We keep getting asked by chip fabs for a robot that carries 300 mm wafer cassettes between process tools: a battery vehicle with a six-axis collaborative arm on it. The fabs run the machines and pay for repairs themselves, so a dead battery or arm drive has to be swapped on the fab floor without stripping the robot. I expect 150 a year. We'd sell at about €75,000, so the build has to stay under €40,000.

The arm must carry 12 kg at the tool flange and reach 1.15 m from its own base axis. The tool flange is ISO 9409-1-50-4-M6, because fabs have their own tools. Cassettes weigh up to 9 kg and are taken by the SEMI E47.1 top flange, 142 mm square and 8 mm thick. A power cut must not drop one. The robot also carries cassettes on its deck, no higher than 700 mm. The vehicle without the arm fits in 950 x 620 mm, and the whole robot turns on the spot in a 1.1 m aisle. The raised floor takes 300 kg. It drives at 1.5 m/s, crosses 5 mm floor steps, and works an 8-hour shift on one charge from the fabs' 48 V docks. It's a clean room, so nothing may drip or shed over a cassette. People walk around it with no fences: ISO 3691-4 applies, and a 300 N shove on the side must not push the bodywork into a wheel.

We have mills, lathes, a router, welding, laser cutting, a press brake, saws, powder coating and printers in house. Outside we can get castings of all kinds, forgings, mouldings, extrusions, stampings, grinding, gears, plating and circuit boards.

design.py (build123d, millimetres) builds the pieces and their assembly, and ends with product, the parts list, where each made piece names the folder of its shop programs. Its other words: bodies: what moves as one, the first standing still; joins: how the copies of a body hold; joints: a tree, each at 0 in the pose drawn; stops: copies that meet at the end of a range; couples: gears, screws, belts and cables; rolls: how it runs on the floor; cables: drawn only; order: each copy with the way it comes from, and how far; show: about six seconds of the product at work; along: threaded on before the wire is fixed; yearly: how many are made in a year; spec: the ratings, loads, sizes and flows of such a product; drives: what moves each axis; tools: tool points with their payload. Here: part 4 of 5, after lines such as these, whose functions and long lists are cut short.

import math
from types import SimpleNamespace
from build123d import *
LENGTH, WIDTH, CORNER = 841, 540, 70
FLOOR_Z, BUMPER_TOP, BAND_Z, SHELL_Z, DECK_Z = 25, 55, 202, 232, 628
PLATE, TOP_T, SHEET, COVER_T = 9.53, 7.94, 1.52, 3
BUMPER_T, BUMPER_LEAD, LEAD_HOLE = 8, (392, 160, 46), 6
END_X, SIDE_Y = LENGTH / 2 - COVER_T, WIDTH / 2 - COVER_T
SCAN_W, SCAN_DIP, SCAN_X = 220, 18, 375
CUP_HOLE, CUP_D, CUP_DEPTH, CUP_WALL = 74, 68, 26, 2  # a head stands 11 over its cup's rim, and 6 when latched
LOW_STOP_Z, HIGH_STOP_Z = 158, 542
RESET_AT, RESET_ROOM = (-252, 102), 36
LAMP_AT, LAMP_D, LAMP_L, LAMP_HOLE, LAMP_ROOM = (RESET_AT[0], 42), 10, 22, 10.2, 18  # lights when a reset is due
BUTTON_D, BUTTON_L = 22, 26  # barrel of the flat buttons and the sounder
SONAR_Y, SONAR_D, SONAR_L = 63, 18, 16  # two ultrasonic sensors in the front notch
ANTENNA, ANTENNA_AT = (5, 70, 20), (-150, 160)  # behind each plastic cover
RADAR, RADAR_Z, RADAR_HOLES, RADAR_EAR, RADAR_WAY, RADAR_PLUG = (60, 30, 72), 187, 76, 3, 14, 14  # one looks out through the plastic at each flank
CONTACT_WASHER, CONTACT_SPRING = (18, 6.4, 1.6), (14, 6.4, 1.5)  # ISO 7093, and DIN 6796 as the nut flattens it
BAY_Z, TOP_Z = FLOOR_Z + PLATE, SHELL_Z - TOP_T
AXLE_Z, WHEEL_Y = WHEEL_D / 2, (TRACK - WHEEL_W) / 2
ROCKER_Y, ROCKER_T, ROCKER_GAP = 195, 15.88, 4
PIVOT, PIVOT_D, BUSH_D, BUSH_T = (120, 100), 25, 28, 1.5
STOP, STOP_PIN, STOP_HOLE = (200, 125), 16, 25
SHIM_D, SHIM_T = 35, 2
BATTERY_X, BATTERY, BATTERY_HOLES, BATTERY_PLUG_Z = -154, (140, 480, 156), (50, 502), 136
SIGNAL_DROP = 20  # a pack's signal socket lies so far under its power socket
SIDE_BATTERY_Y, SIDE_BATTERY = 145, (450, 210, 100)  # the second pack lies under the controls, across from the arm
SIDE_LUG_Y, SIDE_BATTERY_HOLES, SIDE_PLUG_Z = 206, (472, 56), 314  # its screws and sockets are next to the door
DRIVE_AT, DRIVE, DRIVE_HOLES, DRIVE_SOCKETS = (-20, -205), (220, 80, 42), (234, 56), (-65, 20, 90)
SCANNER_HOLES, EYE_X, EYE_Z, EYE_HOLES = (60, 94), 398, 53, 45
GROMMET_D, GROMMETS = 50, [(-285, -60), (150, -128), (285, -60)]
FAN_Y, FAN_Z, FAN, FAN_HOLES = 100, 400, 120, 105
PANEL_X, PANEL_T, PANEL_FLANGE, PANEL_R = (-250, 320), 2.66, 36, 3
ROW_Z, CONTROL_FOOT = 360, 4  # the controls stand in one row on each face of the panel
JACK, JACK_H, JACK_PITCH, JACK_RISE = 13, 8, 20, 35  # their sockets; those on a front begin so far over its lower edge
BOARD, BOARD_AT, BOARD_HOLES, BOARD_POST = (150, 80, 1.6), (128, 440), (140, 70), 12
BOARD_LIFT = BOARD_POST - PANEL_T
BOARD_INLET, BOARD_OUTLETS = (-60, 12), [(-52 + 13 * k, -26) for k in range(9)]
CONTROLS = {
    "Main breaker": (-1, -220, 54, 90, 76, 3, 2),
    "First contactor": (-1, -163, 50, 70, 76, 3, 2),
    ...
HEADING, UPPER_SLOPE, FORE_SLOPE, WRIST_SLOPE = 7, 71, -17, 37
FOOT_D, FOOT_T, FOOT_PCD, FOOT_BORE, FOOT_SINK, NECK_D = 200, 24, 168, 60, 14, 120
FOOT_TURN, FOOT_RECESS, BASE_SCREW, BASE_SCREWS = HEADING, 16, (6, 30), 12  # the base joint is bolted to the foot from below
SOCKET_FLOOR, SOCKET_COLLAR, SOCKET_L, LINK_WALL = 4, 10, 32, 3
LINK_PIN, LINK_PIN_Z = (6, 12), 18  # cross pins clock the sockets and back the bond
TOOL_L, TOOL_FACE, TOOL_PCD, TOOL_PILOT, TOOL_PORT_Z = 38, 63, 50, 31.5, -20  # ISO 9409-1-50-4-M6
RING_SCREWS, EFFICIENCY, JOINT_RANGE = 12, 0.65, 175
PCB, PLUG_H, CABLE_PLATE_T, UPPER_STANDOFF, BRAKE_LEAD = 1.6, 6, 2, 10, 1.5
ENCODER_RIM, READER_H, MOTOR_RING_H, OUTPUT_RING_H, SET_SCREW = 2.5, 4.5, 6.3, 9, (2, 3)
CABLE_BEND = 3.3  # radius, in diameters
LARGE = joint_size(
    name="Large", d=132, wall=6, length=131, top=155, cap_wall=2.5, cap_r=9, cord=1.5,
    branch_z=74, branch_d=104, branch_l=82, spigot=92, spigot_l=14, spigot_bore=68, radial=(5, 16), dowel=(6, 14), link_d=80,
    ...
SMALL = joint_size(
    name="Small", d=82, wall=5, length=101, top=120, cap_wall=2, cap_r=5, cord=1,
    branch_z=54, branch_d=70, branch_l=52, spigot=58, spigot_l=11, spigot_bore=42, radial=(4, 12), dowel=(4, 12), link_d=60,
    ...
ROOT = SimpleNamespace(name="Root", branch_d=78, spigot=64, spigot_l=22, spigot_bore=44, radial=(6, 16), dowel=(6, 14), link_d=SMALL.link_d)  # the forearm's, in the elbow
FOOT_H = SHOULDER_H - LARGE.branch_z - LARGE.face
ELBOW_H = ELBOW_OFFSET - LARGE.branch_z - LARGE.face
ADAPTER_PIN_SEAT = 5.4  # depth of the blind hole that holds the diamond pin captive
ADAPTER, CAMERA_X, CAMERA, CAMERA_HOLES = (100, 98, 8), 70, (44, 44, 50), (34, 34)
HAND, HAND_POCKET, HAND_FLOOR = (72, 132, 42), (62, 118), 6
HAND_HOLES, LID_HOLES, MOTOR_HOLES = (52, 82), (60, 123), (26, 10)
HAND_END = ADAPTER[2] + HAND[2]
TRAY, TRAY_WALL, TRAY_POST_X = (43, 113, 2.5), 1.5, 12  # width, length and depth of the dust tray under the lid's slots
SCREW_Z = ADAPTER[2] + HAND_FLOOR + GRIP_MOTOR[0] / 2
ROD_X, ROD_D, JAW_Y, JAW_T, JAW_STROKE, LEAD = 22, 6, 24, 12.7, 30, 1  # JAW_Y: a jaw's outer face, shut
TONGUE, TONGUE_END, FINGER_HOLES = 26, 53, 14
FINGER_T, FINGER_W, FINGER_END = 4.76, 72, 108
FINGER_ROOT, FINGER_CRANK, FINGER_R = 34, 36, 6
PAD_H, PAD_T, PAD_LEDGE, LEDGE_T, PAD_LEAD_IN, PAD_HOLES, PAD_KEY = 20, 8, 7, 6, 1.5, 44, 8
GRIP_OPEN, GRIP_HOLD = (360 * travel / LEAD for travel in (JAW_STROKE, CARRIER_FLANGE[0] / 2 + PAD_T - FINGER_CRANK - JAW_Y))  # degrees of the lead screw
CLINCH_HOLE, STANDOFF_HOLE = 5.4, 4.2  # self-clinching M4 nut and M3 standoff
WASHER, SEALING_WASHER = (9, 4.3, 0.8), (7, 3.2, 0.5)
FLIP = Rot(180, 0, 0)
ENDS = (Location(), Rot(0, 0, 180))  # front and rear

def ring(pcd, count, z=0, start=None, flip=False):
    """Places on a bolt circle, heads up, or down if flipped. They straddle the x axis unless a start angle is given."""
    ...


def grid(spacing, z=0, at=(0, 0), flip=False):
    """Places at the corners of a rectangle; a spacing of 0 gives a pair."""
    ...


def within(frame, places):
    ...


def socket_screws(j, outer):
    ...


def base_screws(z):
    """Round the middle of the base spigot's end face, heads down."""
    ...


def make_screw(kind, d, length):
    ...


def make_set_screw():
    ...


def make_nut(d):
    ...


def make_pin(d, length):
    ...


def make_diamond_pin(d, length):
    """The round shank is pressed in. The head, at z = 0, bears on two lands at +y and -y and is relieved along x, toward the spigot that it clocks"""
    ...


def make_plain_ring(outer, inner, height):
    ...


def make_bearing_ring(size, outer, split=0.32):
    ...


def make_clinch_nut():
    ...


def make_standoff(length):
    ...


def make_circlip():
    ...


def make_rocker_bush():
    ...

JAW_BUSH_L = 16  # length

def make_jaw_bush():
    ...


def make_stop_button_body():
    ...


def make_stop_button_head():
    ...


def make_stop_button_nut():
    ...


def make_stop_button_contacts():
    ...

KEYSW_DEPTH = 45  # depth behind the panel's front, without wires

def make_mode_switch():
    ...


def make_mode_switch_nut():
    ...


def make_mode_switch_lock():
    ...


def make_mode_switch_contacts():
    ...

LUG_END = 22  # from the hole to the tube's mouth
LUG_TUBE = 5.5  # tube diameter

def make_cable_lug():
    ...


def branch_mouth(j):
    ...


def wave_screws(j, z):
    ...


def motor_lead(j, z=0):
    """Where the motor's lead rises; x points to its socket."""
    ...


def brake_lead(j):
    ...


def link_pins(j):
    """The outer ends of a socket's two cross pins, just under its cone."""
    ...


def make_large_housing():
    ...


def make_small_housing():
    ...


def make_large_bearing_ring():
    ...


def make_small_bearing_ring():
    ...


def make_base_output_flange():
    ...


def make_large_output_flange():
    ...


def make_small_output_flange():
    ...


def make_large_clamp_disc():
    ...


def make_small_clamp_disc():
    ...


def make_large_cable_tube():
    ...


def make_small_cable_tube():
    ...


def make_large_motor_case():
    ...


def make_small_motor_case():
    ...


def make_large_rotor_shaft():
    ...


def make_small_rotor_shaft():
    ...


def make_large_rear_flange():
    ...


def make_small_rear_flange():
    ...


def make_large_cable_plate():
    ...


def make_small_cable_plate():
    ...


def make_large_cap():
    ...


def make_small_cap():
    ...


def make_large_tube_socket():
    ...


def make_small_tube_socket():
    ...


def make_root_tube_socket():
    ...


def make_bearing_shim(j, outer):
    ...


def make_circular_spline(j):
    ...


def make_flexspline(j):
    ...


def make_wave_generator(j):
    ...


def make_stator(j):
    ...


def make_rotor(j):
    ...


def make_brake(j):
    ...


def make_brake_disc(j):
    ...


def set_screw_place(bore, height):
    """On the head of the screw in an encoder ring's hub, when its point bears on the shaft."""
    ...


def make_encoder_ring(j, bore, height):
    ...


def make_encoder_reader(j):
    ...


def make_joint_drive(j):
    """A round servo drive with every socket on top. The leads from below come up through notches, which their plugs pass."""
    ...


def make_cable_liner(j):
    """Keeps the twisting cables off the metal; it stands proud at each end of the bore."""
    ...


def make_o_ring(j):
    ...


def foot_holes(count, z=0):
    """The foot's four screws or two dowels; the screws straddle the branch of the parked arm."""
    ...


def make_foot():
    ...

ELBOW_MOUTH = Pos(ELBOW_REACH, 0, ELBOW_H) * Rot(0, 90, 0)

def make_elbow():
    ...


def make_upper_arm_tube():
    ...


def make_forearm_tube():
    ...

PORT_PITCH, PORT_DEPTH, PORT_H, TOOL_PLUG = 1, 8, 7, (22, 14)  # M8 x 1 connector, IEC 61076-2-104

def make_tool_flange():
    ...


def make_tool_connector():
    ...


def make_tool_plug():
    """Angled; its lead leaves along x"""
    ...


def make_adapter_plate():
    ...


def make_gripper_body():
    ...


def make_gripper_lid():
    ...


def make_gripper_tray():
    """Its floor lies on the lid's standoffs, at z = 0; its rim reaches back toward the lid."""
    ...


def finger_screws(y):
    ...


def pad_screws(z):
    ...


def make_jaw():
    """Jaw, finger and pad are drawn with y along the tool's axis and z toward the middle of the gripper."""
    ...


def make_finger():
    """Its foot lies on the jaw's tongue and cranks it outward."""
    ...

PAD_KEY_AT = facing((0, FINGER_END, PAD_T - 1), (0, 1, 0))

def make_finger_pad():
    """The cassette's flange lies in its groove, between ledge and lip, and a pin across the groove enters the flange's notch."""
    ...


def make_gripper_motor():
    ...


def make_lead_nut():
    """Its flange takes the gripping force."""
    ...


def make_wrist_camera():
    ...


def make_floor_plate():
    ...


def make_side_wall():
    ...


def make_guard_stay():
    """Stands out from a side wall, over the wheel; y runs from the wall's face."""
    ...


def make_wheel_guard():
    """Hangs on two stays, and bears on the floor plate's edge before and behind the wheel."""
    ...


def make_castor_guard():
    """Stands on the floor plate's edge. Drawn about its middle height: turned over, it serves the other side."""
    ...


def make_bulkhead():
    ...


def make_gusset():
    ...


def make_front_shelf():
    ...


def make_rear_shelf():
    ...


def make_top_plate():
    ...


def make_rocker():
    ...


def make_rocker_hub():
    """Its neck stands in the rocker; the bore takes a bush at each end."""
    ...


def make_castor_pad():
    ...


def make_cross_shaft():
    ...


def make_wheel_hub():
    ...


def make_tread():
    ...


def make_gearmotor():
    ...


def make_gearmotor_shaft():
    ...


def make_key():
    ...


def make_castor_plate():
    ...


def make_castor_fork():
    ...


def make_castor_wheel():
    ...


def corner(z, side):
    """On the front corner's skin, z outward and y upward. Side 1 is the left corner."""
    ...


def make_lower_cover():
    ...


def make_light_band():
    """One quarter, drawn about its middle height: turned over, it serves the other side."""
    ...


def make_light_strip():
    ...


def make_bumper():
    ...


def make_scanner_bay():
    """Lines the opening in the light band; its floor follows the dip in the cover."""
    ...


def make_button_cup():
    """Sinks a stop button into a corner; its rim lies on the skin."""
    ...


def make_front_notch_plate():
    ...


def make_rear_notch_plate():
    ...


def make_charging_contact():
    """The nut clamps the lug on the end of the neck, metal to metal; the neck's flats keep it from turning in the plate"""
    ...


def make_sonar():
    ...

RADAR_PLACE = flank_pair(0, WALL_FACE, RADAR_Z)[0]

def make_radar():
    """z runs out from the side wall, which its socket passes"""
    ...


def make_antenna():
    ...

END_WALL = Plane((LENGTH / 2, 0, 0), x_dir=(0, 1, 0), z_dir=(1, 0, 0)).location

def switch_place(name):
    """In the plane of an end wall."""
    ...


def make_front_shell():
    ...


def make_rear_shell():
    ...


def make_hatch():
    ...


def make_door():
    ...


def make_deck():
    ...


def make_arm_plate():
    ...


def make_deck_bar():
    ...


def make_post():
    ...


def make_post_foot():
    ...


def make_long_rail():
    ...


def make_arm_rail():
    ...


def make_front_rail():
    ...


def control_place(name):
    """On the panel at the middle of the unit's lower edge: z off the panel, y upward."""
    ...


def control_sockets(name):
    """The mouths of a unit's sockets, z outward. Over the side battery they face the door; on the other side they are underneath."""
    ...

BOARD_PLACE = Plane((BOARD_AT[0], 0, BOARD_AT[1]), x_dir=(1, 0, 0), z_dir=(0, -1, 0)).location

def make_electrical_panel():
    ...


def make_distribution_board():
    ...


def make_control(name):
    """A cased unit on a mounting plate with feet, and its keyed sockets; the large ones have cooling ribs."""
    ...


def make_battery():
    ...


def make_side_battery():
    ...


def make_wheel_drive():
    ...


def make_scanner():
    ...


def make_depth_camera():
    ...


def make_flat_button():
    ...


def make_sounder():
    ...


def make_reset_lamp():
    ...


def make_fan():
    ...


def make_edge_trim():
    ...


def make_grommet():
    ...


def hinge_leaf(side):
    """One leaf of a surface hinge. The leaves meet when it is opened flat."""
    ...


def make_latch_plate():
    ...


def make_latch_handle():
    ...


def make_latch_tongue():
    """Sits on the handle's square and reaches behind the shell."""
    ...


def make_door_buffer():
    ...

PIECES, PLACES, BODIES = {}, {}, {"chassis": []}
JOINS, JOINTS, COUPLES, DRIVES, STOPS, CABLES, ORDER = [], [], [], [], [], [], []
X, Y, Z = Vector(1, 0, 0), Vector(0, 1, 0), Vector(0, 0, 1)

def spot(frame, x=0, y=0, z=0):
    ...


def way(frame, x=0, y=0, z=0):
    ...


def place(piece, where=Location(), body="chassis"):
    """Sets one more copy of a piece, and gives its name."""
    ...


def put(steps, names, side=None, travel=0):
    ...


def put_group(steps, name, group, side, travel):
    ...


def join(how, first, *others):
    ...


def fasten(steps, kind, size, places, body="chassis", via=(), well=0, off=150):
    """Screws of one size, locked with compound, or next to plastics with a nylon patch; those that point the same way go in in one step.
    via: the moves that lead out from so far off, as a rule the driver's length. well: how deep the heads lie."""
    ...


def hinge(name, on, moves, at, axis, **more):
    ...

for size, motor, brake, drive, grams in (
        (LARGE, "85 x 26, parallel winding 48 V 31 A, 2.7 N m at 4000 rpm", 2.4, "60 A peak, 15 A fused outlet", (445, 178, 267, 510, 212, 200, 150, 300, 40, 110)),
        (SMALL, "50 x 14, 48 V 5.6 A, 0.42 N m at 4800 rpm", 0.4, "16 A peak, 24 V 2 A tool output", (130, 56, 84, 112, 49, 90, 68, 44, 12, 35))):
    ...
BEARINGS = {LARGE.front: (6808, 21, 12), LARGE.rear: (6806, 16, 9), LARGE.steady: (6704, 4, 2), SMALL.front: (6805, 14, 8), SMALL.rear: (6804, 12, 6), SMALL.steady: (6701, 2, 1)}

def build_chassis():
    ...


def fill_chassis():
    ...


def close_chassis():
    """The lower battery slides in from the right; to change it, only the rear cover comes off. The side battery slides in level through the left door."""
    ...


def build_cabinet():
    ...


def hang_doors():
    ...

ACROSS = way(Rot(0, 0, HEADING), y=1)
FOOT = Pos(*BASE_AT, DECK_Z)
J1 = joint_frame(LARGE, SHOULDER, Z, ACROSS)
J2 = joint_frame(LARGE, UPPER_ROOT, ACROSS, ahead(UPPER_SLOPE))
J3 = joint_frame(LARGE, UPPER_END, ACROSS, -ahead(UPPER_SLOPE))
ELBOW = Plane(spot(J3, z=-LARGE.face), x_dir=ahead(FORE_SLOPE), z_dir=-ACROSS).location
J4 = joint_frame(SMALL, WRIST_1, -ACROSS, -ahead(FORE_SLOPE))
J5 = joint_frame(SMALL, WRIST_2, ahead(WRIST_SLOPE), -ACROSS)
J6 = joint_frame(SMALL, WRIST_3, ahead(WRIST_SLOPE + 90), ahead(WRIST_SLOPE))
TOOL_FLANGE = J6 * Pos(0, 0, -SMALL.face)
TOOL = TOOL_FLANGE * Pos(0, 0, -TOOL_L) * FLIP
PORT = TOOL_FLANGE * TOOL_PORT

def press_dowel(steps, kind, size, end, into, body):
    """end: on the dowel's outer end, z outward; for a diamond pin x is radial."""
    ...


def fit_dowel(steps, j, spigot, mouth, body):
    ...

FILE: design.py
def build_joint(name, j, frame, mouth, case, output, housing_moves, own=None):
    """One joint as it is built on the bench. frame: its housing; mouth: the socket that its output enters; case, output: their bodies.
    own: the pieces in which it differs from the others of its size."""
    out_frame, rotor, back, steps = mouth * Pos(0, 0, j.face), f"{name} rotor", way(frame, z=1), []

    def part(piece, body, z=0, turn=0):
        return place((own or {}).get(piece, f"{j.name} {piece}"), (out_frame if body == output else frame) * Pos(0, 0, z) * Rot(0, 0, turn), body)

    def ball_bearing(size, z, outer=case, inner=rotor):
        return [place(f"Bearing {BEARINGS[size][0]} {which} ring", frame * Pos(0, 0, z), body) for which, body in (("outer", outer), ("inner", inner))]

    def encoder_ring(group, which, body, z, bore, height):
        put(group, part(f"{which} encoder ring", body, z), back, 15)
        screw = (out_frame if body == output else frame) * Pos(0, 0, z) * set_screw_place(bore, height)
        put(group, place("Set screw", screw, body), way(screw, z=1), 5)

    casting = put(steps, part("housing", case))
    put(steps, part("outer shim", case, j.roller[2]), -back, 20)
    put(steps, [part("roller outer ring", case), part("roller inner ring", output)], -back, 20)
    spigot = []
    fit_dowel(spigot, j, put(spigot, part("output flange", output)), mouth, output)
    put_group(steps, f"{name} output", spigot, -back, 30)
    clamp = put(steps, part("bearing ring", case), -back, 30)
    fasten(steps, "Countersunk", j.ring_screw, within(frame, ring(j.ring_pcd, RING_SCREWS, -j.ring_t, flip=True)), case)
    join("press", put(steps, part("seal", case, -j.ring_t), -back, 25), clamp)
    put(steps, part("inner shim", output, j.roller[2]), back, j.top)
    put(steps, part("clamp disc", output), back, j.top)
    flexspline = put(steps, part("flexspline", output, j.cup_z), back, j.top)
    tube = put(steps, part("cable tube", output), back, j.top)
    fasten(steps, "Cap", j.boss_screw, within(out_frame, ring(j.boss_pcd, 8, j.cup_z + j.boss_t + j.washer_t)), output)  # class 12.9
    join("glue", put(steps, part("cable liner", output), back, j.top), tube)
    put(steps, part("circular spline", case, j.spline_z), back, j.top)

    motor, spindle = [], []
    motor_shell = put(motor, part("motor case", case))
    front = put(motor, ball_bearing(j.front, j.front_z), back, 50)
    stator = put(motor, part("stator", case, j.stack_z), back, 50)
    shaft = put(spindle, part("rotor shaft", rotor))
    steady = put(spindle, ball_bearing(j.steady, j.nose_z, rotor, output), -back, 20)  # steadies the cable tube; its seals keep the grease from brake and encoders
    magnets = put(spindle, part("rotor", rotor, j.stack_z), back, 65)
    rear = put(spindle, ball_bearing(j.rear, j.rear_z), back, 35)
    put_group(motor, f"{name} spindle", spindle, back, 60)
    flange = put(motor, part("rear flange", case), back, 35)
    join("press", put(motor, place(f"{j.name} lead sleeve", frame * ring(j.brake_pcd, 1, j.case_end - 2.5, 90)[0], case), back, 20), flange)
    generator = put(motor, part("wave generator", rotor, j.spline_z), -back, 15)
    fasten(motor, "Cap", j.wave_screw, within(frame, wave_screws(j, j.spline_z)), rotor)
    join("glue", stator, motor_shell)  # epoxy
    join("glue", magnets, shaft)
    join("press", shaft, front[1], rear[1], steady[0])
    join("press", front[0], motor_shell)
    put(motor, [part("brake", case, j.brake_z), part("brake disc", rotor, j.brake_z)], back, 45)  # the disc slides on the shaft's flat
    fasten(motor, "Cap", (3, 8), within(frame, ring(j.brake_pcd, 3, j.brake_z + 3, 30)), case)
    encoder_ring(motor, "motor", rotor, j.motor_ring_z, j.motor_ring_bore, MOTOR_RING_H)
    put_group(steps, f"{name} motor", motor, back, j.top)
    fasten(steps, "Cap", j.tie, within(frame, ring(j.tie_pcd, 12, j.rim_z)), case)

    put(steps, [place(f"Standoff {j.standoff}", frame * where, case) for where in ring(j.tie_pcd, 3, j.rim_z)], back, 40)
    electronics = []
    board = put(electronics, part("joint drive", case, j.board_z))
    join("solder", board, put(electronics, part("motor encoder reader", case, j.motor_ring_z, 330), -back, 10),
         put(electronics, part("output encoder reader", case, j.board_z + PCB, 270), back, 15))
    put_group(steps, f"{name} drive", electronics, back, 25)
    encoder_ring(steps, "output", output, j.output_ring_z, j.output_ring_bore, OUTPUT_RING_H)
    put(steps, [place(f"Standoff {UPPER_STANDOFF}", frame * where, case) for where in ring(j.tie_pcd, 3, j.board_z + PCB)], back, 20)
    put(steps, part("cable plate", case, j.plate_z), back, 10)
    put(steps, part("cap seal", case, j.length + 1.75 + j.cord / 2), back, 20)
    put(steps, part("cap", case), back, 25)
    wells = within(frame, ring(j.tie_pcd, 3, j.plate_z + CABLE_PLATE_T + 2))
    put(steps, [place("Sealing washer", where, case) for where in wells], back, 15)
    fasten(steps, "Button", (3, 8), [where * Pos(0, 0, SEALING_WASHER[2]) for where in wells], case)

    level = j.board_z + PCB + PLUG_H / 2
    for d, lead, start in ((j.lead, frame * motor_lead(j), j.case_end - 3), (BRAKE_LEAD, frame * brake_lead(j), j.brake_z + j.brake_h)):
        cable(d, CONTROL, bent(d, spot(lead, z=start), spot(lead, z=level), spot(lead, CABLE_BEND * d + 1, 0, level), body=case))
    hinge(name, *((output, case) if housing_moves else (case, output)), frame.position, back, range=[-JOINT_RANGE - POSE[name], JOINT_RANGE - POSE[name]])
    hinge(rotor, case, rotor, spot(frame, z=j.front_z), back)
    COUPLES.append({"follows": rotor, "drive": name, "ratio": j.ratio if housing_moves else -j.ratio, "between": [generator, flexspline], "unit": True})
    DRIVES.append({"joint": name, "by": [stator, magnets], "rated": j.rated, "peak": j.peak, "speed": j.speed, "brake": True})
    return steps


POSE = {"base": HEADING, "shoulder": 90 - UPPER_SLOPE, "elbow": UPPER_SLOPE - FORE_SLOPE, "wrist 1": WRIST_SLOPE - FORE_SLOPE - 180, "wrist 2": -90, "wrist 3": 0}


def fit_link(j, far_j, piece, mouth, far_mouth, body):
    """A tube with a socket bonded and pinned on each end, put into the first of two branches."""
    steps, along = [], way(mouth, z=1)
    tube = put(steps, place(piece, mouth * Pos(0, 0, SOCKET_FLOOR), body))
    for size, end, side in ((j, mouth, -along), (far_j, far_mouth, along)):
        collar = put(steps, place(f"{size.name} tube socket", end, body), side, 35)
        join("glue", collar, tube)  # structural epoxy; the pins go in before it sets
        for pin in within(end, link_pins(size)):
            press_dowel(steps, "Dowel", LINK_PIN, pin, collar, body)
        fit_dowel(steps, size, collar, end, body)
    put_group(ORDER, piece.lower(), steps, along, 35)
    fasten(ORDER, "Countersunk", j.radial, within(mouth, socket_screws(j, j.branch_d)), body)


def build_arm():
    dowels = put(ORDER, [place("Foot dowel", FOOT * where) for where in foot_holes(2, -24)], Z, 30)
    join("press", "Arm plate-1", *dowels)
    steps = build_joint("base", LARGE, J1, FOOT * Pos(0, 0, FOOT_H), "shoulder", "chassis", True, {"output flange": "Base output flange"})
    put(steps, place("Foot", FOOT), -Z, 25)
    fasten(steps, "Cap", BASE_SCREW, within(FOOT, base_screws(FOOT_RECESS)))  # each is tightened to 8 kN; the stretched, loaded arm pulls on one with 1.2
    put_group(ORDER, "base joint", steps, Z, 25)
    for where in within(FOOT, foot_holes(4, FOOT_SINK)):  # they are dropped in from the side; the key passes beside the branch
        fasten(ORDER, "Cap", (10, 40), [where], via=[way(where, x=120)], off=51)
    b1, b2, b3 = (frame * branch_mouth(LARGE) for frame in (J1, J2, J3))
    b4, b5, b6 = (frame * branch_mouth(SMALL) for frame in (J4, J5, J6))

    def screw_round(j, mouth, body, outer=None, via=()):
        fasten(ORDER, "Countersunk", (5, 25) if outer else j.radial, within(mouth, socket_screws(j, outer or j.branch_d)), body, via)

    put_group(ORDER, "shoulder joint", build_joint("shoulder", LARGE, J2, b1, "upper arm", "shoulder", True), ACROSS, 25)
    screw_round(LARGE, b1, "shoulder")
    fit_link(LARGE, LARGE, "Upper arm tube", b2, b3, "upper arm")
    put_group(ORDER, "elbow joint", build_joint("elbow", LARGE, J3, ELBOW * FLIP, "upper arm", "forearm", False), way(b3, z=-1), 25)
    screw_round(LARGE, b3, "upper arm")
    put(ORDER, place("Elbow", ELBOW, "forearm"), -ACROSS, 25)
    screw_round(LARGE, ELBOW * FLIP, "forearm", NECK_D)
    fit_link(ROOT, SMALL, "Forearm tube", ELBOW * ELBOW_MOUTH, b4, "forearm")
    for name, frame, branch, mouth, case, output, own in (("wrist 1", J4, b4, b5, "forearm", "wrist", None), ("wrist 2", J5, b5, b6, "wrist", "hand", None),
                                                         ("wrist 3", J6, b6, TOOL_FLANGE, "hand", "tool", {"housing": "Hand housing", "cap": "Hand cap"})):
        put_group(ORDER, f"{name} joint", build_joint(name, SMALL, frame, mouth, case, output, False, own), way(branch, z=-1), 20)
        screw_round(SMALL, branch, case, via=[ACROSS * 400] * (frame is J5))
    put(ORDER, place("Tool flange", TOOL_FLANGE, "tool"), way(TOOL, z=1), 20)
    screw_round(SMALL, TOOL_FLANGE, "tool")
    put(ORDER, place("Tool connector", PORT, "tool"), way(PORT, z=1), 12)


def build_gripper():
    out, along, adapter, hand, drive, jaws = way(TOOL, z=1), way(TOOL, y=1), [], [], [], []
    plate = put(adapter, place("Adapter plate", TOOL, "tool"))
    press_dowel(adapter, "Diamond pin", LARGE.dowel, TOOL * ring(TOOL_PCD, 1, ADAPTER_PIN_SEAT - LARGE.dowel[1], flip=True)[0], plate, "tool")
    put_group(ORDER, "adapter", adapter, out, 15)
    fasten(ORDER, "Countersunk", (6, 20), within(TOOL, ring(TOOL_PCD, 4, ADAPTER[2])), "tool")
    centre = TOOL * Pos(0, 0, SCREW_Z)
    motor = put(drive, [place("Gripper motor", centre, "tool"), place("Lead screw", centre * Rot(90, 0, 0) * Pos(0, 0, 2 - HAND_POCKET[1] / 2), "lead screw")])
    hinge("grip", "tool", "lead screw", centre.position, along, range=[0, GRIP_OPEN])
    DRIVES.append({"joint": "grip", "by": motor, "rated": 0.1, "peak": 0.2, "speed": 8000, "brake": False})
    for end, label in zip(ENDS, ("first jaw", "second jaw")):
        where, group = TOOL * end * Pos(0, JAW_Y, 0) * Rot(90, 0, 0), []
        outward = way(where, z=-1)
        jaw = put(group, place("Jaw", where, label))
        nut = place("Lead nut", where * Pos(0, SCREW_Z, 0), label)
        join("press", jaw, *put(group, [nut] + [place("Jaw bush", where * Pos(x, SCREW_Z, JAW_T - JAW_BUSH_L), label) for x in (-ROD_X, ROD_X)], outward, 15))
        put_group(drive, label, group, outward, 50)
        JOINTS.append({"name": label, "type": "slide", "on": "tool", "moves": label, "at": list(spot(where, ROD_X, SCREW_Z, JAW_T / 2)), "axis": list(outward), "range": [0, JAW_STROKE]})
        COUPLES.append({"follows": label, "drive": "grip", "ratio": LEAD / 360, "between": [nut, motor[1]], "unit": True})
        jaws.append((where, label, outward))
    body = put(hand, place("Gripper body", TOOL, "tool"))
    put_group(hand, "gripper drive", drive, out, 45)
    fasten(hand, "Countersunk", (3, 10), within(TOOL, grid(MOTOR_HOLES, ADAPTER[2], flip=True)), "tool")
    join("glue", body, *put(hand, [place("Guide rod", centre * Pos(x, HAND[1] / 2, 0) * Rot(90, 0, 0), "tool") for x in (-ROD_X, ROD_X)], along, 140))  # retaining compound
    cover = []
    join("press", put(cover, place("Gripper lid", TOOL * Pos(0, 0, HAND_END), "tool")),
         *put(cover, [place("Board standoff", TOOL * post, "tool") for post in grid((2 * TRAY_POST_X, 0), HAND_END)], -out, 15))
    put_group(hand, "gripper lid", cover, out, 25)
    fasten(hand, "Button", (3, 8), within(TOOL, grid(LID_HOLES, HAND_END + SHEET)), "tool")
    for where, label, outward in jaws:
        finger, pad, seat = [], [], where * Pos(0, 0, -FINGER_CRANK)
        join("press", put(pad, place("Finger pad", seat, label)), put(pad, place("Pad key", seat * PAD_KEY_AT * FLIP, label), out, 25))
        put(finger, place("Finger", where, label))
        put_group(finger, f"{label} pad", pad, -outward, 10)
        fasten(finger, "Countersunk", (4, 12), within(seat, pad_screws(-FINGER_T)), label)
        put_group(hand, f"{label} finger", finger, out, 20)
        fasten(hand, "Countersunk", (4, 14), within(where, finger_screws(TONGUE_END + FINGER_T)), label)
    tray = place("Gripper tray", TOOL * Pos(0, 0, HAND_END + BOARD_POST), "tool")
    hand.append({"put": [tray], "path": [list(out * 5), list(way(TOOL, x=-120))]})  # from the side, between the fingers' feet and pads
    fasten(hand, "Button", (3, 8), within(TOOL, grid((2 * TRAY_POST_X, 0), HAND_END + BOARD_POST + TRAY_WALL)), "tool")
    put_group(ORDER, "gripper", hand, out, 20)
    fasten(ORDER, "Countersunk", (4, 14), within(TOOL, grid(HAND_HOLES, flip=True)), "tool")
    ORDER.append({"put": [place("Wrist camera", TOOL * Pos(CAMERA_X, 0, 0), "tool")], "path": [list(out * -5), list(way(TOOL, y=-80))]})
    fasten(ORDER, "Countersunk", (3, 12), within(TOOL, grid(CAMERA_HOLES, ADAPTER[2], (CAMERA_X, 0))), "tool")
    put(ORDER, place("Tool plug", PORT * Pos(0, 0, PORT_H), "tool"), way(PORT, z=1), 12)


# ---------------------------------------------------------------- wiring
POWER, CONTROL, SAFETY, DATA = "#d2621c plastic", "black rubber", "#e8c51c plastic", "#2e8b57 plastic"
POLES, CORE_D = ((1, "#c0281e plastic"), (-1, "black rubber")), 6.4  # single cores of 10 mm2
LANE = 7  # between leads that wrap round one another


def bent(d, *points, body="chassis"):
    """Stations of a cable along straight runs, its corners rounded."""
    points = [Vector(p) for p in points]
    runs = [(b - a).normalized() for a, b in zip(points, points[1:])]
    stations = [(body, points[0], runs[0])]
    for point, before, after in zip(points[1:], runs, runs[1:]):
        lead = CABLE_BEND * d * math.tan(math.radians(before.get_angle(after)) / 2)
        stations += [(body, point - before * lead, before), (body, point + after * lead, after)]
    return stations + [(body, points[-1], runs[-1])]


def backward(stations):
    return [(body, point, -along) for body, point, along in reversed(stations)]


def cable(d, finish, stations):
    CABLES.append({"d": d, "finish": finish, "through": [[body, list(point), list(along)] for body, point, along in stations]})


def port(name, number):
    """The way out of a unit's socket. From one that faces the door the lead turns down, and back over the side battery to the panel."""
    mouth, row = control_place(name) * control_sockets(name)[number], number // CONTROLS[name][5]
    if CONTROLS[name][0] < 0:
        return [mouth.position]
    out, level = spot(mouth, z=24 + LANE * row), ROW_Z - JACK_H - LANE * row
    return [mouth.position, out, Vector(out.X, out.Y, level), Vector(out.X, LANE * (2 + row), level)]


def switch_port(name, across=0, depth=BUTTON_L):
    return [spot(ENDS[1] * END_WALL * switch_place(name), across, 0, -z) for z in (depth, depth + 20)]


def board_port(at, reach):
    return [spot(BOARD_PLACE, *at, BOARD_LIFT + BOARD[2] + z) for z in (1, reach)]


def loom(d, start, level, end, *via):
    """From one unit to another: down or up to a level in the cabinet, along it, and on. start and end list the way out of each."""
    flat = [(start[-1].X, start[-1].Y), *via, (end[-1].X, end[-1].Y)]
    points = [*start, *[Vector(x, y, level) for x, y in flat], *end[::-1]]
    return bent(d, points[0], *[point for before, point in zip(points, points[1:]) if point != before])


def wire(d, finish, *way_there):
    cable(d, finish, loom(d, *way_there))


def wire_pair(start, level, end):
    """Plus and minus of the main circuit, side by side."""
    across = Z.cross(end[0] - start[0]).normalized() * CORE_D / 2
    for s, finish in POLES:
        wire(CORE_D, finish, [point + across * s for point in start], level, [point + across * s for point in end])


def drive_port(number, y=0):
    return [Vector(DRIVE_AT[0] + DRIVE_SOCKETS[number], DRIVE_AT[1] + y, SHELL_Z + DRIVE[2] + 8)]


def wire_batteries():
    (hole_x, hole_y), breaker, level = GROMMETS[0], port("Main breaker", 0)[0], SIDE_PLUG_Z - SIGNAL_DROP
    riser, plug_x, plug_y, side_x = hole_x + 12, BATTERY_X - BATTERY[0] / 2 + 8, -BATTERY_HOLES[1] / 2, -SIDE_BATTERY[0] / 2 - 10
    for (s, finish), lug in zip(POLES, PLACES["Cable lug"][::-1]):
        y, z = hole_y - 3.5 * s, BATTERY_PLUG_Z + 4 * s
        cable(CORE_D, finish, bent(CORE_D, (plug_x, plug_y - 4, z), (riser, plug_y - 4, z), (riser, y, z), (riser, y, 275), (breaker.X, y, 325), (breaker.X, y, breaker.Z)))
        crimp, turn = (spot(lug, LUG_END + reach, 0, LUG_TUBE / 2) for reach in (0, 18))
        cable(5, finish, bent(5, crimp, turn, (riser + 8, turn.Y, turn.Z), (riser + 8, turn.Y, z), (riser + 8, plug_y + 4, z), (plug_x, plug_y + 4, z)))
        plug = [Vector(x, SIDE_LUG_Y, SIDE_PLUG_Z + 4 * s) for x in (side_x, PANEL_X[0] - 12)]
        wire(CORE_D, finish, plug, plug[1].Z, [port("Main breaker", 3)[0] + Y * 3.5 * s], (plug[1].X, 0))

    def lower(dy, dx):
        """From the lower pack's signal socket to a place in the rear grommet."""
        return [Vector(x, y + dy, BATTERY_PLUG_Z - SIGNAL_DROP) for x, y in ((plug_x, plug_y), (hole_x + dx, plug_y), (hole_x + dx, hole_y))]

    def side(dy, dx, to_y):
        """From the side pack's signal socket toward the panel."""
        return [Vector(x, y, level) for x, y in ((side_x, SIDE_LUG_Y + dy), (side_x + dx, SIDE_LUG_Y + dy), (side_x + dx, to_y))]

    gauge, button = port("Navigation computer", 8), switch_port("Power button", -3)
    wire(3, DATA, port("Navigation computer", 7), 266, lower(3, -14), (-150, -14), (hole_x - 14, -14))
    wire(3, DATA, gauge, level, side(-3, -11, gauge[-1].Y))
    wire(3, CONTROL, switch_port("Power button", 3), 282, lower(-3, -18))
    wire(3, CONTROL, button, level, side(3, -33, button[-1].Y))


def wire_vehicle():
    wire_pair(port("Main breaker", 1), 300, port("First contactor", 1))
    wire_pair(port("First contactor", 2), 296, port("Second contactor", 2))
    wire_pair(port("Second contactor", 3), 304, port("Arm controller", 2))
    wire_pair(port("Second contactor", 4), 312, drive_port(0))
    wire_pair(port("Main breaker", 5), 284, port("Branch breaker", 1))
    wire(6, POWER, port("Branch breaker", 0), 328, port("Converter", 0))
    wire(6, CONTROL, port("Converter", 1), 330, board_port(BOARD_INLET, 70))
    inlets = (port("Arm controller", 3), drive_port(1, -17), port("Navigation computer", 5), port("Vision computer", 5), port("Network switch", 7), port("Safety controller", 12),
              port("Signal controller", 5))
    for outlet, inlet in zip(BOARD_OUTLETS[2:], inlets):
        wire(4, CONTROL, board_port(outlet, 30), 318 if inlet[0].Y > 0 else 335, inlet)
    for k, s in enumerate((-1, 1)):
        fan = [spot(ENDS[1] * END_WALL, s * (FAN_Y - 50), FAN_Z - 50, -SHEET - z) for z in (30, 50)]
        wire(3, CONTROL, board_port(BOARD_OUTLETS[k], 40), 250 + 4 * k, fan, (BOARD_AT[0] + BOARD_OUTLETS[k][0], -150), (fan[1].X, -150))
        strip = Vector(GROMMETS[-1][0] - 15, s * (WIDTH / 2 - 14), TOP_Z - 12)
        wire(3, CONTROL, port("Signal controller", 1 + 2 * k), 246, [strip, strip - Z * 15, Vector(strip.X, GROMMETS[-1][1] + 4 * s, strip.Z - 15)])
        cable(3, CONTROL, bent(3, (5, strip.Y, TOP_Z - 6), (-5, strip.Y, TOP_Z - 6)))
        rise = [*(Vector(0, (ROCKER_Y - 140) * s, z) for z in (AXLE_Z + 42, 170)), Vector(GROMMETS[1][0] + 6 * s, GROMMETS[1][1], 170)]
        motor = loom(7, rise, 326, drive_port(2, -12 * s))
        cable(7, POWER, [("left rocker" if s > 0 else "right rocker", *motor[0][1:]), *motor[3:]])
        radar = [spot(ENDS[1 - k] * RADAR_PLACE, z=-RADAR_PLUG - reach) for reach in (0, 20)]
        wire(4, SAFETY, port("Safety controller", 17 - k), 286 + 4 * k, [*radar, Vector(GROMMETS[1][0], GROMMETS[1][1] + 13 * s, RADAR_Z)])

    wire(3, SAFETY, port("Safety controller", 13), 309, port("First contactor", 3))
    wire(3, SAFETY, port("Safety controller", 14), 313, port("Second contactor", 5))
    wire(4, SAFETY, port("Safety controller", 9), 304, drive_port(1, 0))
    wire(4, SAFETY, port("Safety controller", 8), 298, port("Arm controller", 1))
    wire(4, DATA, port("Navigation computer", 3), 302, drive_port(1, 17))
    wire(4, DATA, port("Navigation computer", 4), 304, port("Signal controller", 4))
    rear = ((port("Signal controller", 0), switch_port("Sounder")), (port("Safety controller", 19), switch_port("Release button")),
            (port("Safety controller", 18), switch_port("Mode switch", 10, KEYSW_DEPTH)), (port("Safety controller", 1), [Vector(*LAMP_AT, DECK_Z - LAMP_L)]),
            (port("Safety controller", 0), [Vector(*RESET_AT, DECK_Z - BUTTON_L)]))
    for k, (start, end) in enumerate(rear):
        wire(3, SAFETY if k else CONTROL, start, 258 + 4 * k, end, (start[0].X, -156), (-330, -156), (-330, end[-1].Y))
    for number, (unit, level) in enumerate((("Arm controller", 276), ("Navigation computer", 308), ("Vision computer", 314)), 1):
        wire(5, DATA, port(unit, 0), level, port("Network switch", number))

    for k, (end, hole) in enumerate(zip(ENDS, (GROMMETS[-1], GROMMETS[0]))):
        def drop(dx, dy, *points):
            """The way from a sensor in this end of the chassis to its place in the grommet."""
            return [spot(end, *p) for p in points] + [Vector(hole[0] + dx, hole[1] + dy, points[-1][2])]

        back, eye = SCAN_X - 39, EYE_X - 12.5
        low, high = ([tuple(spot(corner(z, side), z=-CUP_DEPTH - depth)) for depth in (47, 72)] for z, side in ((LOW_STOP_Z, 1), (HIGH_STOP_Z, -1)))
        detour = [(-120, -130)] if k else [(220, -140), (300, -170)]
        window = [(140, 21), (110, -24), (-130, -24)] if k else [(140, 21), (140, -24)]
        wire(4, SAFETY, port("Safety controller", 3 - k), 300, [spot(end, *p) for p in high], *[(250, -172), (-high[1][0], -172)] * k)
        wire(4, SAFETY, port("Safety controller", 7 - k), 282, drop(0, -14, *low), *detour)
        wire(5, SAFETY, port("Safety controller", 11 - k), 275, drop(-7, -7, (back, -12, 150), (back - 20, -12, 150)), *detour)
        wire(5, DATA, port("Network switch", 4 + k), 267 + 5 * k, drop(7, -7, (back, 12, 135), (back - 20, 12, 135)), *window)
        wire(4, DATA, port("Vision computer", 3 + k), 286 + 4 * k, drop(0, 14, (eye, 0, 56), (eye - 40, 0, 56)), *window)
        wire(3, CONTROL, port("Network switch", 6 - 6 * k), 281 - 3 * k, drop(0, 0, (END_X - ANTENNA[0], *ANTENNA_AT), (310, *ANTENNA_AT)), *window)
        for s in (-1, 1):
            edge = [(x, s * y, BUMPER_LEAD[2]) for x, y in ((LENGTH / 2, BUMPER_LEAD[1]), BUMPER_LEAD[:2], (BUMPER_LEAD[0], 55), (340, 55))]
            wire(3, SAFETY, port("Safety controller", 5 - k), 262 + 2 * s, drop(7 * s, 7, *edge), *detour)
            if not k:
                wire(3, DATA, port("Navigation computer", 1 + (s > 0)), 292 + 2 * s, drop(15, 4 * s, (END_X - SONAR_L, s * SONAR_Y, EYE_Z), (350, s * SONAR_Y, EYE_Z)))


def lane(j, s):
    """How far off the middle a lead runs. s: 1 for the plus core, 0 for the bus cable, -1 for the minus core."""
    return s * (sum(j.wires) / 2 + 0.05)


def wound(body, start, end, off):
    """Stations of a core that winds round the straight run between two places, from so far along the y of one to the y of the other."""
    run = end.position - start.position
    turn = way(start, y=1).get_signed_angle(way(end, y=1), run)
    return [(body, start.position + run * k / 4 + way(start, y=off).rotate(Axis((0, 0, 0), run), turn * k / 4), run.normalized()) for k in (1, 2, 3) if off]


def over_bridge(j, frame, case, s=0):
    """From a board's upright socket, where plus is at -y, over the bridge and into the cable tube."""
    close, apart, top = -lane(j, s), -s * j.plug, j.board_z + PCB + PLUG_H
    loop = (((-2 * j.loop, apart, top), Z), ((-j.loop, (close + apart) / 2, top + j.loop), X), ((0, close, top), -Z))
    return [(case, spot(frame, *at), way(frame, *along)) for at, along in loop]


def wire_arm(s, finish):
    """One of three leads that run side by side from board to board and twist in the joints' bores: the red and the black core of the 48 V supply, and the bus cable.
    Each has plugs of its own shape, 4.5 across in the wrists, and they are threaded one after the other. At a joint's zero they lie untwisted."""
    about = Rot(0, 0, 180)

    def bore(j, frame, case, output, mouth):
        """At the mouth plus lies at +y."""
        twist = wound(case, frame * Pos(0, 0, j.board_z) * about, mouth, lane(j, s))
        return over_bridge(j, frame, case, s) + twist + [(output, spot(mouth, 0, lane(j, s), 2), way(frame, z=-1))]

    def branch(j, frame, case):
        """From the side socket, where plus is at +y, down through the board's notch, along the motor's groove and out of the branch."""
        y, x, r, top = lane(j, s), j.groove_x, j.loop, j.board_z + PCB + PLUG_H / 2
        run = (((x - r, s * j.plug, top), X), ((x, y, top - r), -Z), ((x, y, j.branch_z + r), -Z), ((x + r, y, j.branch_z), X))
        return [(case, spot(frame, *at), way(frame, *along)) for at, along in run]

    b1, b2, b3 = (frame * branch_mouth(LARGE) for frame in (J1, J2, J3))
    thick, thin = (j.wires[0 if s else 1] for j in (LARGE, SMALL))
    rise = backward(bore(LARGE, J1, "shoulder", "chassis", FOOT * Pos(0, 0, FOOT_H) * Rot(0, 0, -90)))
    outlet, out = (point - X * 2.5 * s for point in port("Arm controller", 4 + abs(s))[:2])
    out, foot = out - Y * LANE * abs(s), rise[0][1]
    cable(thick, finish, loom(thick, [outlet, out], ROW_Z - 14 + 5 * s, [foot], (foot.X, out.Y)) + rise[1:])
    cable(thick, finish, branch(LARGE, J1, "shoulder") + backward(bore(LARGE, J2, "upper arm", "shoulder", b1)))
    cable(thick, finish, branch(LARGE, J2, "upper arm") + wound("upper arm", b2, b3, lane(LARGE, s)) + backward(branch(LARGE, J3, "upper arm")))
    turn = [("forearm", spot(ELBOW, x, -lane(LARGE, s), z), way(ELBOW, *along)) for x, z, along in ((0, 14, Z), (45, ELBOW_H, X))]
    cable(thin, finish, bore(LARGE, J3, "upper arm", "forearm", ELBOW * FLIP) + turn + backward(branch(SMALL, J4, "forearm")))
    for frame, case, output, following in ((J4, "forearm", "wrist", J5), (J5, "wrist", "hand", J6)):
        cable(thin, finish, bore(SMALL, frame, case, output, following * branch_mouth(SMALL)) + backward(branch(SMALL, following, output)))


def wire_tool():
    """The bus cable, with its 24 V pair, goes on to the tool connector's pins, and from these to the gripper's socket. The camera plugs into the connector."""
    d, (reach, height) = SMALL.wires[1], TOOL_PLUG
    inlet, outlet = ([spot(PORT, x, 0, -PORT_DEPTH), spot(TOOL_FLANGE, x, 0, TOOL_PORT_Z)] for x in (d / 2, -d / 2))
    cable(d, DATA, over_bridge(SMALL, J6, "hand") + backward(bent(d, *inlet, spot(TOOL_FLANGE, d / 2, 0, 2), body="tool")))
    cable(d, DATA, bent(d, *outlet, spot(TOOL, -d / 2, 0, ADAPTER[2] + HAND_FLOOR / 2), body="tool"))
    cable(4, DATA, bent(4, *(spot(PORT, x, 0, PORT_H + height) for x in (reach, CAMERA_X)), spot(TOOL_FLANGE, CAMERA_X, CAMERA[1] / 2, TOOL_PORT_Z), body="tool"))


def copies(piece, shape):
    return [where * shape for where in PLACES[piece]]


build_chassis()
fill_chassis()
build_cabinet()
close_chassis()
build_arm()
build_gripper()
hang_doors()
wire_batteries()
wire_vehicle()
for lead in (*POLES, (0, DATA)):
    wire_arm(*lead)
wire_tool()

if __name__ == "__main__":
    assembly = Compound(children=[
        *copies("Floor plate", make_floor_plate()),  # Floor plate
        *copies("Side wall", make_side_wall()),  # Side wall
        *copies("Bulkhead", make_bulkhead()),  # Bulkhead
        *copies("Gusset", make_gusset()),  # Gusset
        *copies("Front shelf", make_front_shelf()),  # Front shelf
        *copies("Rear shelf", make_rear_shelf()),  # Rear shelf
        *copies("Cross shaft", make_cross_shaft()),  # Cross shaft
        *copies("Guard stay", make_guard_stay()),  # Guard stay
        *copies("Castor guard", make_castor_guard()),  # Castor guard
        *copies("Stop pin", make_pin(STOP_PIN, 26)),  # Stop pin
        *copies("Rocker", make_rocker()),  # Rocker
        *copies("Castor pad", make_castor_pad()),  # Castor pad
        *copies("Rocker hub", make_rocker_hub()),  # Rocker hub
        *copies("Rocker bush", make_rocker_bush()),  # Rocker bush
        *copies("Gearmotor", make_gearmotor()),  # Gearmotor
        *copies("Gearmotor shaft", make_gearmotor_shaft()),  # Gearmotor shaft
        *copies("Key", make_key()),  # Key
        *copies("Wheel hub", make_wheel_hub()),  # Wheel hub
        *copies("Tread", make_tread()),  # Tread
        *copies("Wheel washer", make_plain_ring(30, 8.4, 3)),  # Wheel washer
        *copies("Shim ring", make_plain_ring(SHIM_D, PIVOT_D + 0.06, SHIM_T)),  # Shim ring
        *copies("Circlip", make_circlip()),  # Circlip
        *copies("Castor plate", make_castor_plate()),  # Castor plate
        *copies("Castor fork", make_castor_fork()),  # Castor fork
        *copies("Castor wheel", make_castor_wheel()),  # Castor wheel
        *copies("Scanner", make_scanner()),  # Scanner

        *copies("Depth camera", make_depth_camera()),  # Depth camera
        *copies("Front notch plate", make_front_notch_plate()),  # Front notch plate
        *copies("Sonar", make_sonar()),  # Sonar
        *copies("Sonar nut", make_plain_ring(24, SONAR_D, 3)),  # Sonar nut
        *copies("Rear notch plate", make_rear_notch_plate()),  # Rear notch plate
        *copies("Charging contact", make_charging_contact()),  # Charging contact
        *copies("Contact washer", make_plain_ring(*CONTACT_WASHER)),  # Contact washer
        *copies("Cable lug", make_cable_lug()),  # Cable lug
        *copies("Spring washer", make_plain_ring(*CONTACT_SPRING)),  # Spring washer
        *copies("Radar", make_radar()),  # Radar
        *copies("Wheel guard", make_wheel_guard()),  # Wheel guard
        *copies("Top plate", make_top_plate()),  # Top plate
        *copies("Grommet", make_grommet()),  # Grommet
        *copies("Scanner bay", make_scanner_bay()),  # Scanner bay
        *copies("Light strip", make_light_strip()),  # Light strip
        *copies("Light band", make_light_band()),  # Light band
        *copies("Wheel drive", make_wheel_drive()),  # Wheel drive
        *copies("Long rail", make_long_rail()),  # Long rail
        *copies("Arm rail", make_arm_rail()),  # Arm rail
        *copies("Front rail", make_front_rail()),  # Front rail
        *copies("Post", make_post()),  # Post
        *copies("Post foot", make_post_foot()),  # Post foot
        *copies("Arm plate", make_arm_plate()),  # Arm plate
        *copies("Deck bar", make_deck_bar()),  # Deck bar
        *copies("Electrical panel", make_electrical_panel()),  # Electrical panel
        *copies("Board standoff", make_plain_ring(STANDOFF_HOLE, 3, BOARD_POST)),  # Board standoff
        *copies("Edge trim", make_edge_trim()),  # Edge trim
        *copies("Washer", make_plain_ring(*WASHER)),  # Washer
        *copies("Main breaker", make_control("Main breaker")),  # Main breaker
        *copies("Contactor", make_control("First contactor")),  # Contactor
        *copies("Branch breaker", make_control("Branch breaker")),  # Branch breaker
        *copies("Converter", make_control("Converter")),  # Converter
        *copies("Signal controller", make_control("Signal controller")),  # Signal controller
        *copies("Safety controller", make_control("Safety controller")),  # Safety controller
        *copies("Arm controller", make_control("Arm controller")),  # Arm controller
        *copies("Computer", make_control("Vision computer")),  # Computer
        *copies("Network switch", make_control("Network switch")),  # Network switch
        *copies("Distribution board", make_distribution_board()),  # Distribution board
        *copies("Door buffer", make_door_buffer()),  # Door buffer
        *copies("Front shell", make_front_shell()),  # Front shell
        *copies("Clinch nut", make_clinch_nut()),  # Clinch nut
        *copies("Button cup", make_button_cup()),  # Button cup
        *copies("Stop button body", make_stop_button_body()),  # Stop button body
        *copies("Stop button head", make_stop_button_head()),  # Stop button head
        *copies("Stop button nut", make_stop_button_nut()),  # Stop button nut
        *copies("Stop button contacts", make_stop_button_contacts()),  # Stop button contacts
        *copies("Hatch", make_hatch()),  # Hatch
        *copies("Hatch stud", make_pin(4, 10)),  # Hatch stud
        *copies("Rear shell", make_rear_shell()),  # Rear shell
        *copies("Fan", make_fan()),  # Fan
        *copies("Release button", make_flat_button()),  # Release button
        *copies("Release button nut", make_plain_ring(29, BUTTON_D, 3)),  # Release button nut
        *copies("Power button", make_flat_button()),  # Power button
        *copies("Power button nut", make_plain_ring(29, BUTTON_D, 3)),  # Power button nut
        *copies("Sounder", make_sounder()),  # Sounder
        *copies("Sounder nut", make_plain_ring(29, BUTTON_D, 3)),  # Sounder nut
        *copies("Mode switch", make_mode_switch()),  # Mode switch
        *copies("Mode switch lock", make_mode_switch_lock()),  # Mode switch lock
        *copies("Mode switch nut", make_mode_switch_nut()),  # Mode switch nut
        *copies("Mode switch contacts", make_mode_switch_contacts()),  # Mode switch contacts
        *copies("Deck", make_deck()),  # Deck
        *copies("Reset button", make_flat_button()),  # Reset button
        *copies("Reset button nut", make_plain_ring(29, BUTTON_D, 3)),  # Reset button nut
        *copies("Reset lamp", make_reset_lamp()),  # Reset lamp
        *copies("Reset lamp nut", make_plain_ring(14, LAMP_D, 3)),  # Reset lamp nut
        *copies("Battery", make_battery()),  # Battery
        *copies("Side battery", make_side_battery()),  # Side battery
        *copies("Lower cover", make_lower_cover()),  # Lower cover
        *copies("Antenna", make_antenna()),  # Antenna
        *copies("Bumper", make_bumper()),  # Bumper
        *copies("Seam screw", make_screw("Button", 4, 8)),  # Seam screw
        *copies("Foot dowel", make_pin(8, 40)),  # Foot dowel
        *copies("Foot", make_foot()),  # Foot
        *copies("Base output flange", make_base_output_flange()),  # Base output flange
        *copies("Large housing", make_large_housing()),  # Large housing
        *copies("Large roller outer ring", make_bearing_ring(LARGE.roller, outer=True, split=0.47)),  # Large roller outer ring
        *copies("Large roller inner ring", make_bearing_ring(LARGE.roller, outer=False, split=0.47)),  # Large roller inner ring
        *copies("Large outer shim", make_bearing_shim(LARGE, outer=True)),  # Large outer shim
        *copies("Large inner shim", make_bearing_shim(LARGE, outer=False)),  # Large inner shim
        *copies("Large output flange", make_large_output_flange()),  # Large output flange
        *copies("Large bearing ring", make_large_bearing_ring()),  # Large bearing ring
        *copies("Large seal", make_plain_ring(LARGE.seal_d, LARGE.spigot, 3)),  # Large seal
        *copies("Large clamp disc", make_large_clamp_disc()),  # Large clamp disc
        *copies("Large flexspline", make_flexspline(LARGE)),  # Large flexspline
        *copies("Large cable tube", make_large_cable_tube()),  # Large cable tube
        *copies("Large cable liner", make_cable_liner(LARGE)),  # Large cable liner
        *copies("Large circular spline", make_circular_spline(LARGE)),  # Large circular spline
        *copies("Large motor case", make_large_motor_case()),  # Large motor case
        *copies("Bearing 6808 outer ring", make_bearing_ring(LARGE.front, outer=True)),  # Bearing 6808 outer ring
        *copies("Bearing 6808 inner ring", make_bearing_ring(LARGE.front, outer=False)),  # Bearing 6808 inner ring
        *copies("Large stator", make_stator(LARGE)),  # Large stator
        *copies("Large rotor shaft", make_large_rotor_shaft()),  # Large rotor shaft
        *copies("Bearing 6704 outer ring", make_bearing_ring(LARGE.steady, outer=True)),  # Bearing 6704 outer ring
        *copies("Bearing 6704 inner ring", make_bearing_ring(LARGE.steady, outer=False)),  # Bearing 6704 inner ring
        *copies("Large rotor", make_rotor(LARGE)),  # Large rotor
        *copies("Bearing 6806 outer ring", make_bearing_ring(LARGE.rear, outer=True)),  # Bearing 6806 outer ring
        *copies("Bearing 6806 inner ring", make_bearing_ring(LARGE.rear, outer=False)),  # Bearing 6806 inner ring
        *copies("Large rear flange", make_large_rear_flange()),  # Large rear flange
        *copies("Large lead sleeve", make_plain_ring(LARGE.lead_hole, LARGE.lead, 8)),  # Large lead sleeve
        *copies("Large wave generator", make_wave_generator(LARGE)),  # Large wave generator
        *copies("Large brake", make_brake(LARGE)),  # Large brake
        *copies("Large brake disc", make_brake_disc(LARGE)),  # Large brake disc
        *copies("Large motor encoder ring", make_encoder_ring(LARGE, LARGE.motor_ring_bore, MOTOR_RING_H)),  # Large motor encoder ring
        *copies("Set screw", make_set_screw()),  # Set screw
        *copies("Standoff 18", make_standoff(LARGE.standoff)),  # Standoff 18
        *copies("Standoff 10", make_standoff(UPPER_STANDOFF)),  # Standoff 10
        *copies("Large joint drive", make_joint_drive(LARGE)),  # Large joint drive
        *copies("Large motor encoder reader", make_encoder_reader(LARGE)),  # Large motor encoder reader
        *copies("Large output encoder reader", make_encoder_reader(LARGE)),  # Large output encoder reader
        *copies("Large output encoder ring", make_encoder_ring(LARGE, LARGE.output_ring_bore, OUTPUT_RING_H)),  # Large output encoder ring
        *copies("Large cable plate", make_large_cable_plate()),  # Large cable plate
        *copies("Large cap seal", make_o_ring(LARGE)),  # Large cap seal
        *copies("Large cap", make_large_cap()),  # Large cap
        *copies("Sealing washer", make_plain_ring(*SEALING_WASHER)),  # Sealing washer
        *copies("Upper arm tube", make_upper_arm_tube()),  # Upper arm tube
        *copies("Large tube socket", make_large_tube_socket()),  # Large tube socket
        *copies("Dowel 6x12", make_pin(*LINK_PIN)),  # Dowel 6x12
        *copies("Diamond pin 6x14", make_diamond_pin(*LARGE.dowel)),  # Diamond pin 6x14
        *copies("Diamond pin 4x12", make_diamond_pin(*SMALL.dowel)),  # Diamond pin 4x12
        *copies("Elbow", make_elbow()),  # Elbow
        *copies("Root tube socket", make_root_tube_socket()),  # Root tube socket
        *copies("Forearm tube", make_forearm_tube()),  # Forearm tube
        *copies("Small tube socket", make_small_tube_socket()),  # Small tube socket
        *copies("Small housing", make_small_housing()),  # Small housing
        *copies("Small roller outer ring", make_bearing_ring(SMALL.roller, outer=True, split=0.47)),  # Small roller outer ring
        *copies("Small roller inner ring", make_bearing_ring(SMALL.roller, outer=False, split=0.47)),  # Small roller inner ring
        *copies("Small outer shim", make_bearing_shim(SMALL, outer=True)),  # Small outer shim
        *copies("Small inner shim", make_bearing_shim(SMALL, outer=False)),  # Small inner shim
        *copies("Small output flange", make_small_output_flange()),  # Small output flange
        *copies("Small bearing ring", make_small_bearing_ring()),  # Small bearing ring
        *copies("Small seal", make_plain_ring(SMALL.seal_d, SMALL.spigot, 3)),  # Small seal
        *copies("Small clamp disc", make_small_clamp_disc()),  # Small clamp disc
        *copies("Small flexspline", make_flexspline(SMALL)),  # Small flexspline
        *copies("Small cable tube", make_small_cable_tube()),  # Small cable tube
        *copies("Small cable liner", make_cable_liner(SMALL)),  # Small cable liner
        *copies("Small circular spline", make_circular_spline(SMALL)),  # Small circular spline
        *copies("Small motor case", make_small_motor_case()),  # Small motor case
        *copies("Bearing 6805 outer ring", make_bearing_ring(SMALL.front, outer=True)),  # Bearing 6805 outer ring
        *copies("Bearing 6805 inner ring", make_bearing_ring(SMALL.front, outer=False)),  # Bearing 6805 inner ring
        *copies("Small stator", make_stator(SMALL)),  # Small stator
        *copies("Small rotor shaft", make_small_rotor_shaft()),  # Small rotor shaft
        *copies("Bearing 6701 outer ring", make_bearing_ring(SMALL.steady, outer=True)),  # Bearing 6701 outer ring
        *copies("Bearing 6701 inner ring", make_bearing_ring(SMALL.steady, outer=False)),  # Bearing 6701 inner ring
        *copies("Small rotor", make_rotor(SMALL)),  # Small rotor
        *copies("Bearing 6804 outer ring", make_bearing_ring(SMALL.rear, outer=True)),  # Bearing 6804 outer ring
        *copies("Bearing 6804 inner ring", make_bearing_ring(SMALL.rear, outer=False)),  # Bearing 6804 inner ring
        *copies("Small rear flange", make_small_rear_flange()),  # Small rear flange
        *copies("Small lead sleeve", make_plain_ring(SMALL.lead_hole, SMALL.lead, 8)),  # Small lead sleeve
        *copies("Small wave generator", make_wave_generator(SMALL)),  # Small wave generator
        *copies("Small brake", make_brake(SMALL)),  # Small brake
        *copies("Small brake disc", make_brake_disc(SMALL)),  # Small brake disc
        *copies("Small motor encoder ring", make_encoder_ring(SMALL, SMALL.motor_ring_bore, MOTOR_RING_H)),  # Small motor encoder ring
        *copies("Standoff 15", make_standoff(SMALL.standoff)),  # Standoff 15
        *copies("Small joint drive", make_joint_drive(SMALL)),  # Small joint drive
        *copies("Small motor encoder reader", make_encoder_reader(SMALL)),  # Small motor encoder reader
        *copies("Small output encoder reader", make_encoder_reader(SMALL)),  # Small output encoder reader
        *copies("Small output encoder ring", make_encoder_ring(SMALL, SMALL.output_ring_bore, OUTPUT_RING_H)),  # Small output encoder ring
        *copies("Small cable plate", make_small_cable_plate()),  # Small cable plate
        *copies("Small cap seal", make_o_ring(SMALL)),  # Small cap seal
        *copies("Small cap", make_small_cap()),  # Small cap
        *copies("Hand housing", make_small_housing()),  # Hand housing
        *copies("Hand cap", make_small_cap()),  # Hand cap
        *copies("Tool flange", make_tool_flange()),  # Tool flange
        *copies("Tool connector", make_tool_connector()),  # Tool connector
        *copies("Tool plug", make_tool_plug()),  # Tool plug
        *copies("Adapter plate", make_adapter_plate()),  # Adapter plate
        *copies("Gripper motor", make_gripper_motor()),  # Gripper motor
        *copies("Lead screw", make_pin(6, HAND_POCKET[1] - 4)),  # Lead screw
        *copies("Jaw", make_jaw()),  # Jaw
        *copies("Lead nut", make_lead_nut()),  # Lead nut
        *copies("Jaw bush", make_jaw_bush()),  # Jaw bush
        *copies("Gripper body", make_gripper_body()),  # Gripper body
        *copies("Guide rod", make_pin(ROD_D, HAND[1])),  # Guide rod
        *copies("Gripper lid", make_gripper_lid()),  # Gripper lid
        *copies("Gripper tray", make_gripper_tray()),  # Gripper tray
        *copies("Finger", make_finger()),  # Finger
        *copies("Finger pad", make_finger_pad()),  # Finger pad
        *copies("Pad key", make_pin(PAD_KEY, PAD_H)),  # Pad key
        *copies("Wrist camera", make_wrist_camera()),  # Wrist camera
        *copies("Door", make_door()),  # Door
        *copies("Latch plate", make_latch_plate()),  # Latch plate
        *copies("Latch handle", make_latch_handle()),  # Latch handle
        *copies("Latch tongue", make_latch_tongue()),  # Latch tongue
        *copies("Hinge flap", hinge_leaf(1)),  # Hinge flap
        *copies("Hinge leaf", hinge_leaf(-1)),  # Hinge leaf
        *copies("Cap screw M5x25", make_screw("Cap", 5, 25)),  # Cap screw M5x25
        *copies("Cap screw M8x20", make_screw("Cap", 8, 20)),  # Cap screw M8x20
        *copies("Button screw M8x12", make_screw("Button", 8, 12)),  # Button screw M8x12
        *copies("Cap screw M5x12", make_screw("Cap", 5, 12)),  # Cap screw M5x12
        *copies("Countersunk screw M4x16", make_screw("Countersunk", 4, 16)),  # Countersunk screw M4x16
        *copies("Countersunk screw M4x12", make_screw("Countersunk", 4, 12)),  # Countersunk screw M4x12
        *copies("Nut M6", make_nut(6)),  # Nut M6
        *copies("Button screw M4x10", make_screw("Button", 4, 10)),  # Button screw M4x10
        *copies("Countersunk screw M5x16", make_screw("Countersunk", 5, 16)),  # Countersunk screw M5x16
        *copies("Button screw M4x8", make_screw("Button", 4, 8)),  # Button screw M4x8
        *copies("Button screw M3x8", make_screw("Button", 3, 8)),  # Button screw M3x8
        *copies("Nut M4", make_nut(4)),  # Nut M4
        *copies("Button screw M4x6", make_screw("Button", 4, 6)),  # Button screw M4x6
        *copies("Cap screw M6x10", make_screw("Cap", 6, 10)),  # Cap screw M6x10
        *copies("Cap screw M6x12", make_screw("Cap", 6, 12)),  # Cap screw M6x12
        *copies("Button screw M4x12", make_screw("Button", 4, 12)),  # Button screw M4x12
        *copies("Cap screw M10x40", make_screw("Cap", 10, 40)),  # Cap screw M10x40
        *copies("Cap screw M6x30", make_screw("Cap", *BASE_SCREW)),  # Cap screw M6x30
        *copies("Cap screw M8x25", make_screw("Cap", 8, 25)),  # Cap screw M8x25
        *copies("Cap screw M3x20", make_screw("Cap", 3, 20)),  # Cap screw M3x20
        *copies("Cap screw M5x80", make_screw("Cap", 5, 80)),  # Cap screw M5x80
        *copies("Cap screw M3x8", make_screw("Cap", 3, 8)),  # Cap screw M3x8
        *copies("Countersunk screw M5x25", make_screw("Countersunk", 5, 25)),  # Countersunk screw M5x25
        *copies("Countersunk screw M3x12", make_screw("Countersunk", 3, 12)),  # Countersunk screw M3x12
        *copies("Cap screw M5x16", make_screw("Cap", 5, 16)),  # Cap screw M5x16
        *copies("Cap screw M2x10", make_screw("Cap", 2, 10)),  # Cap screw M2x10
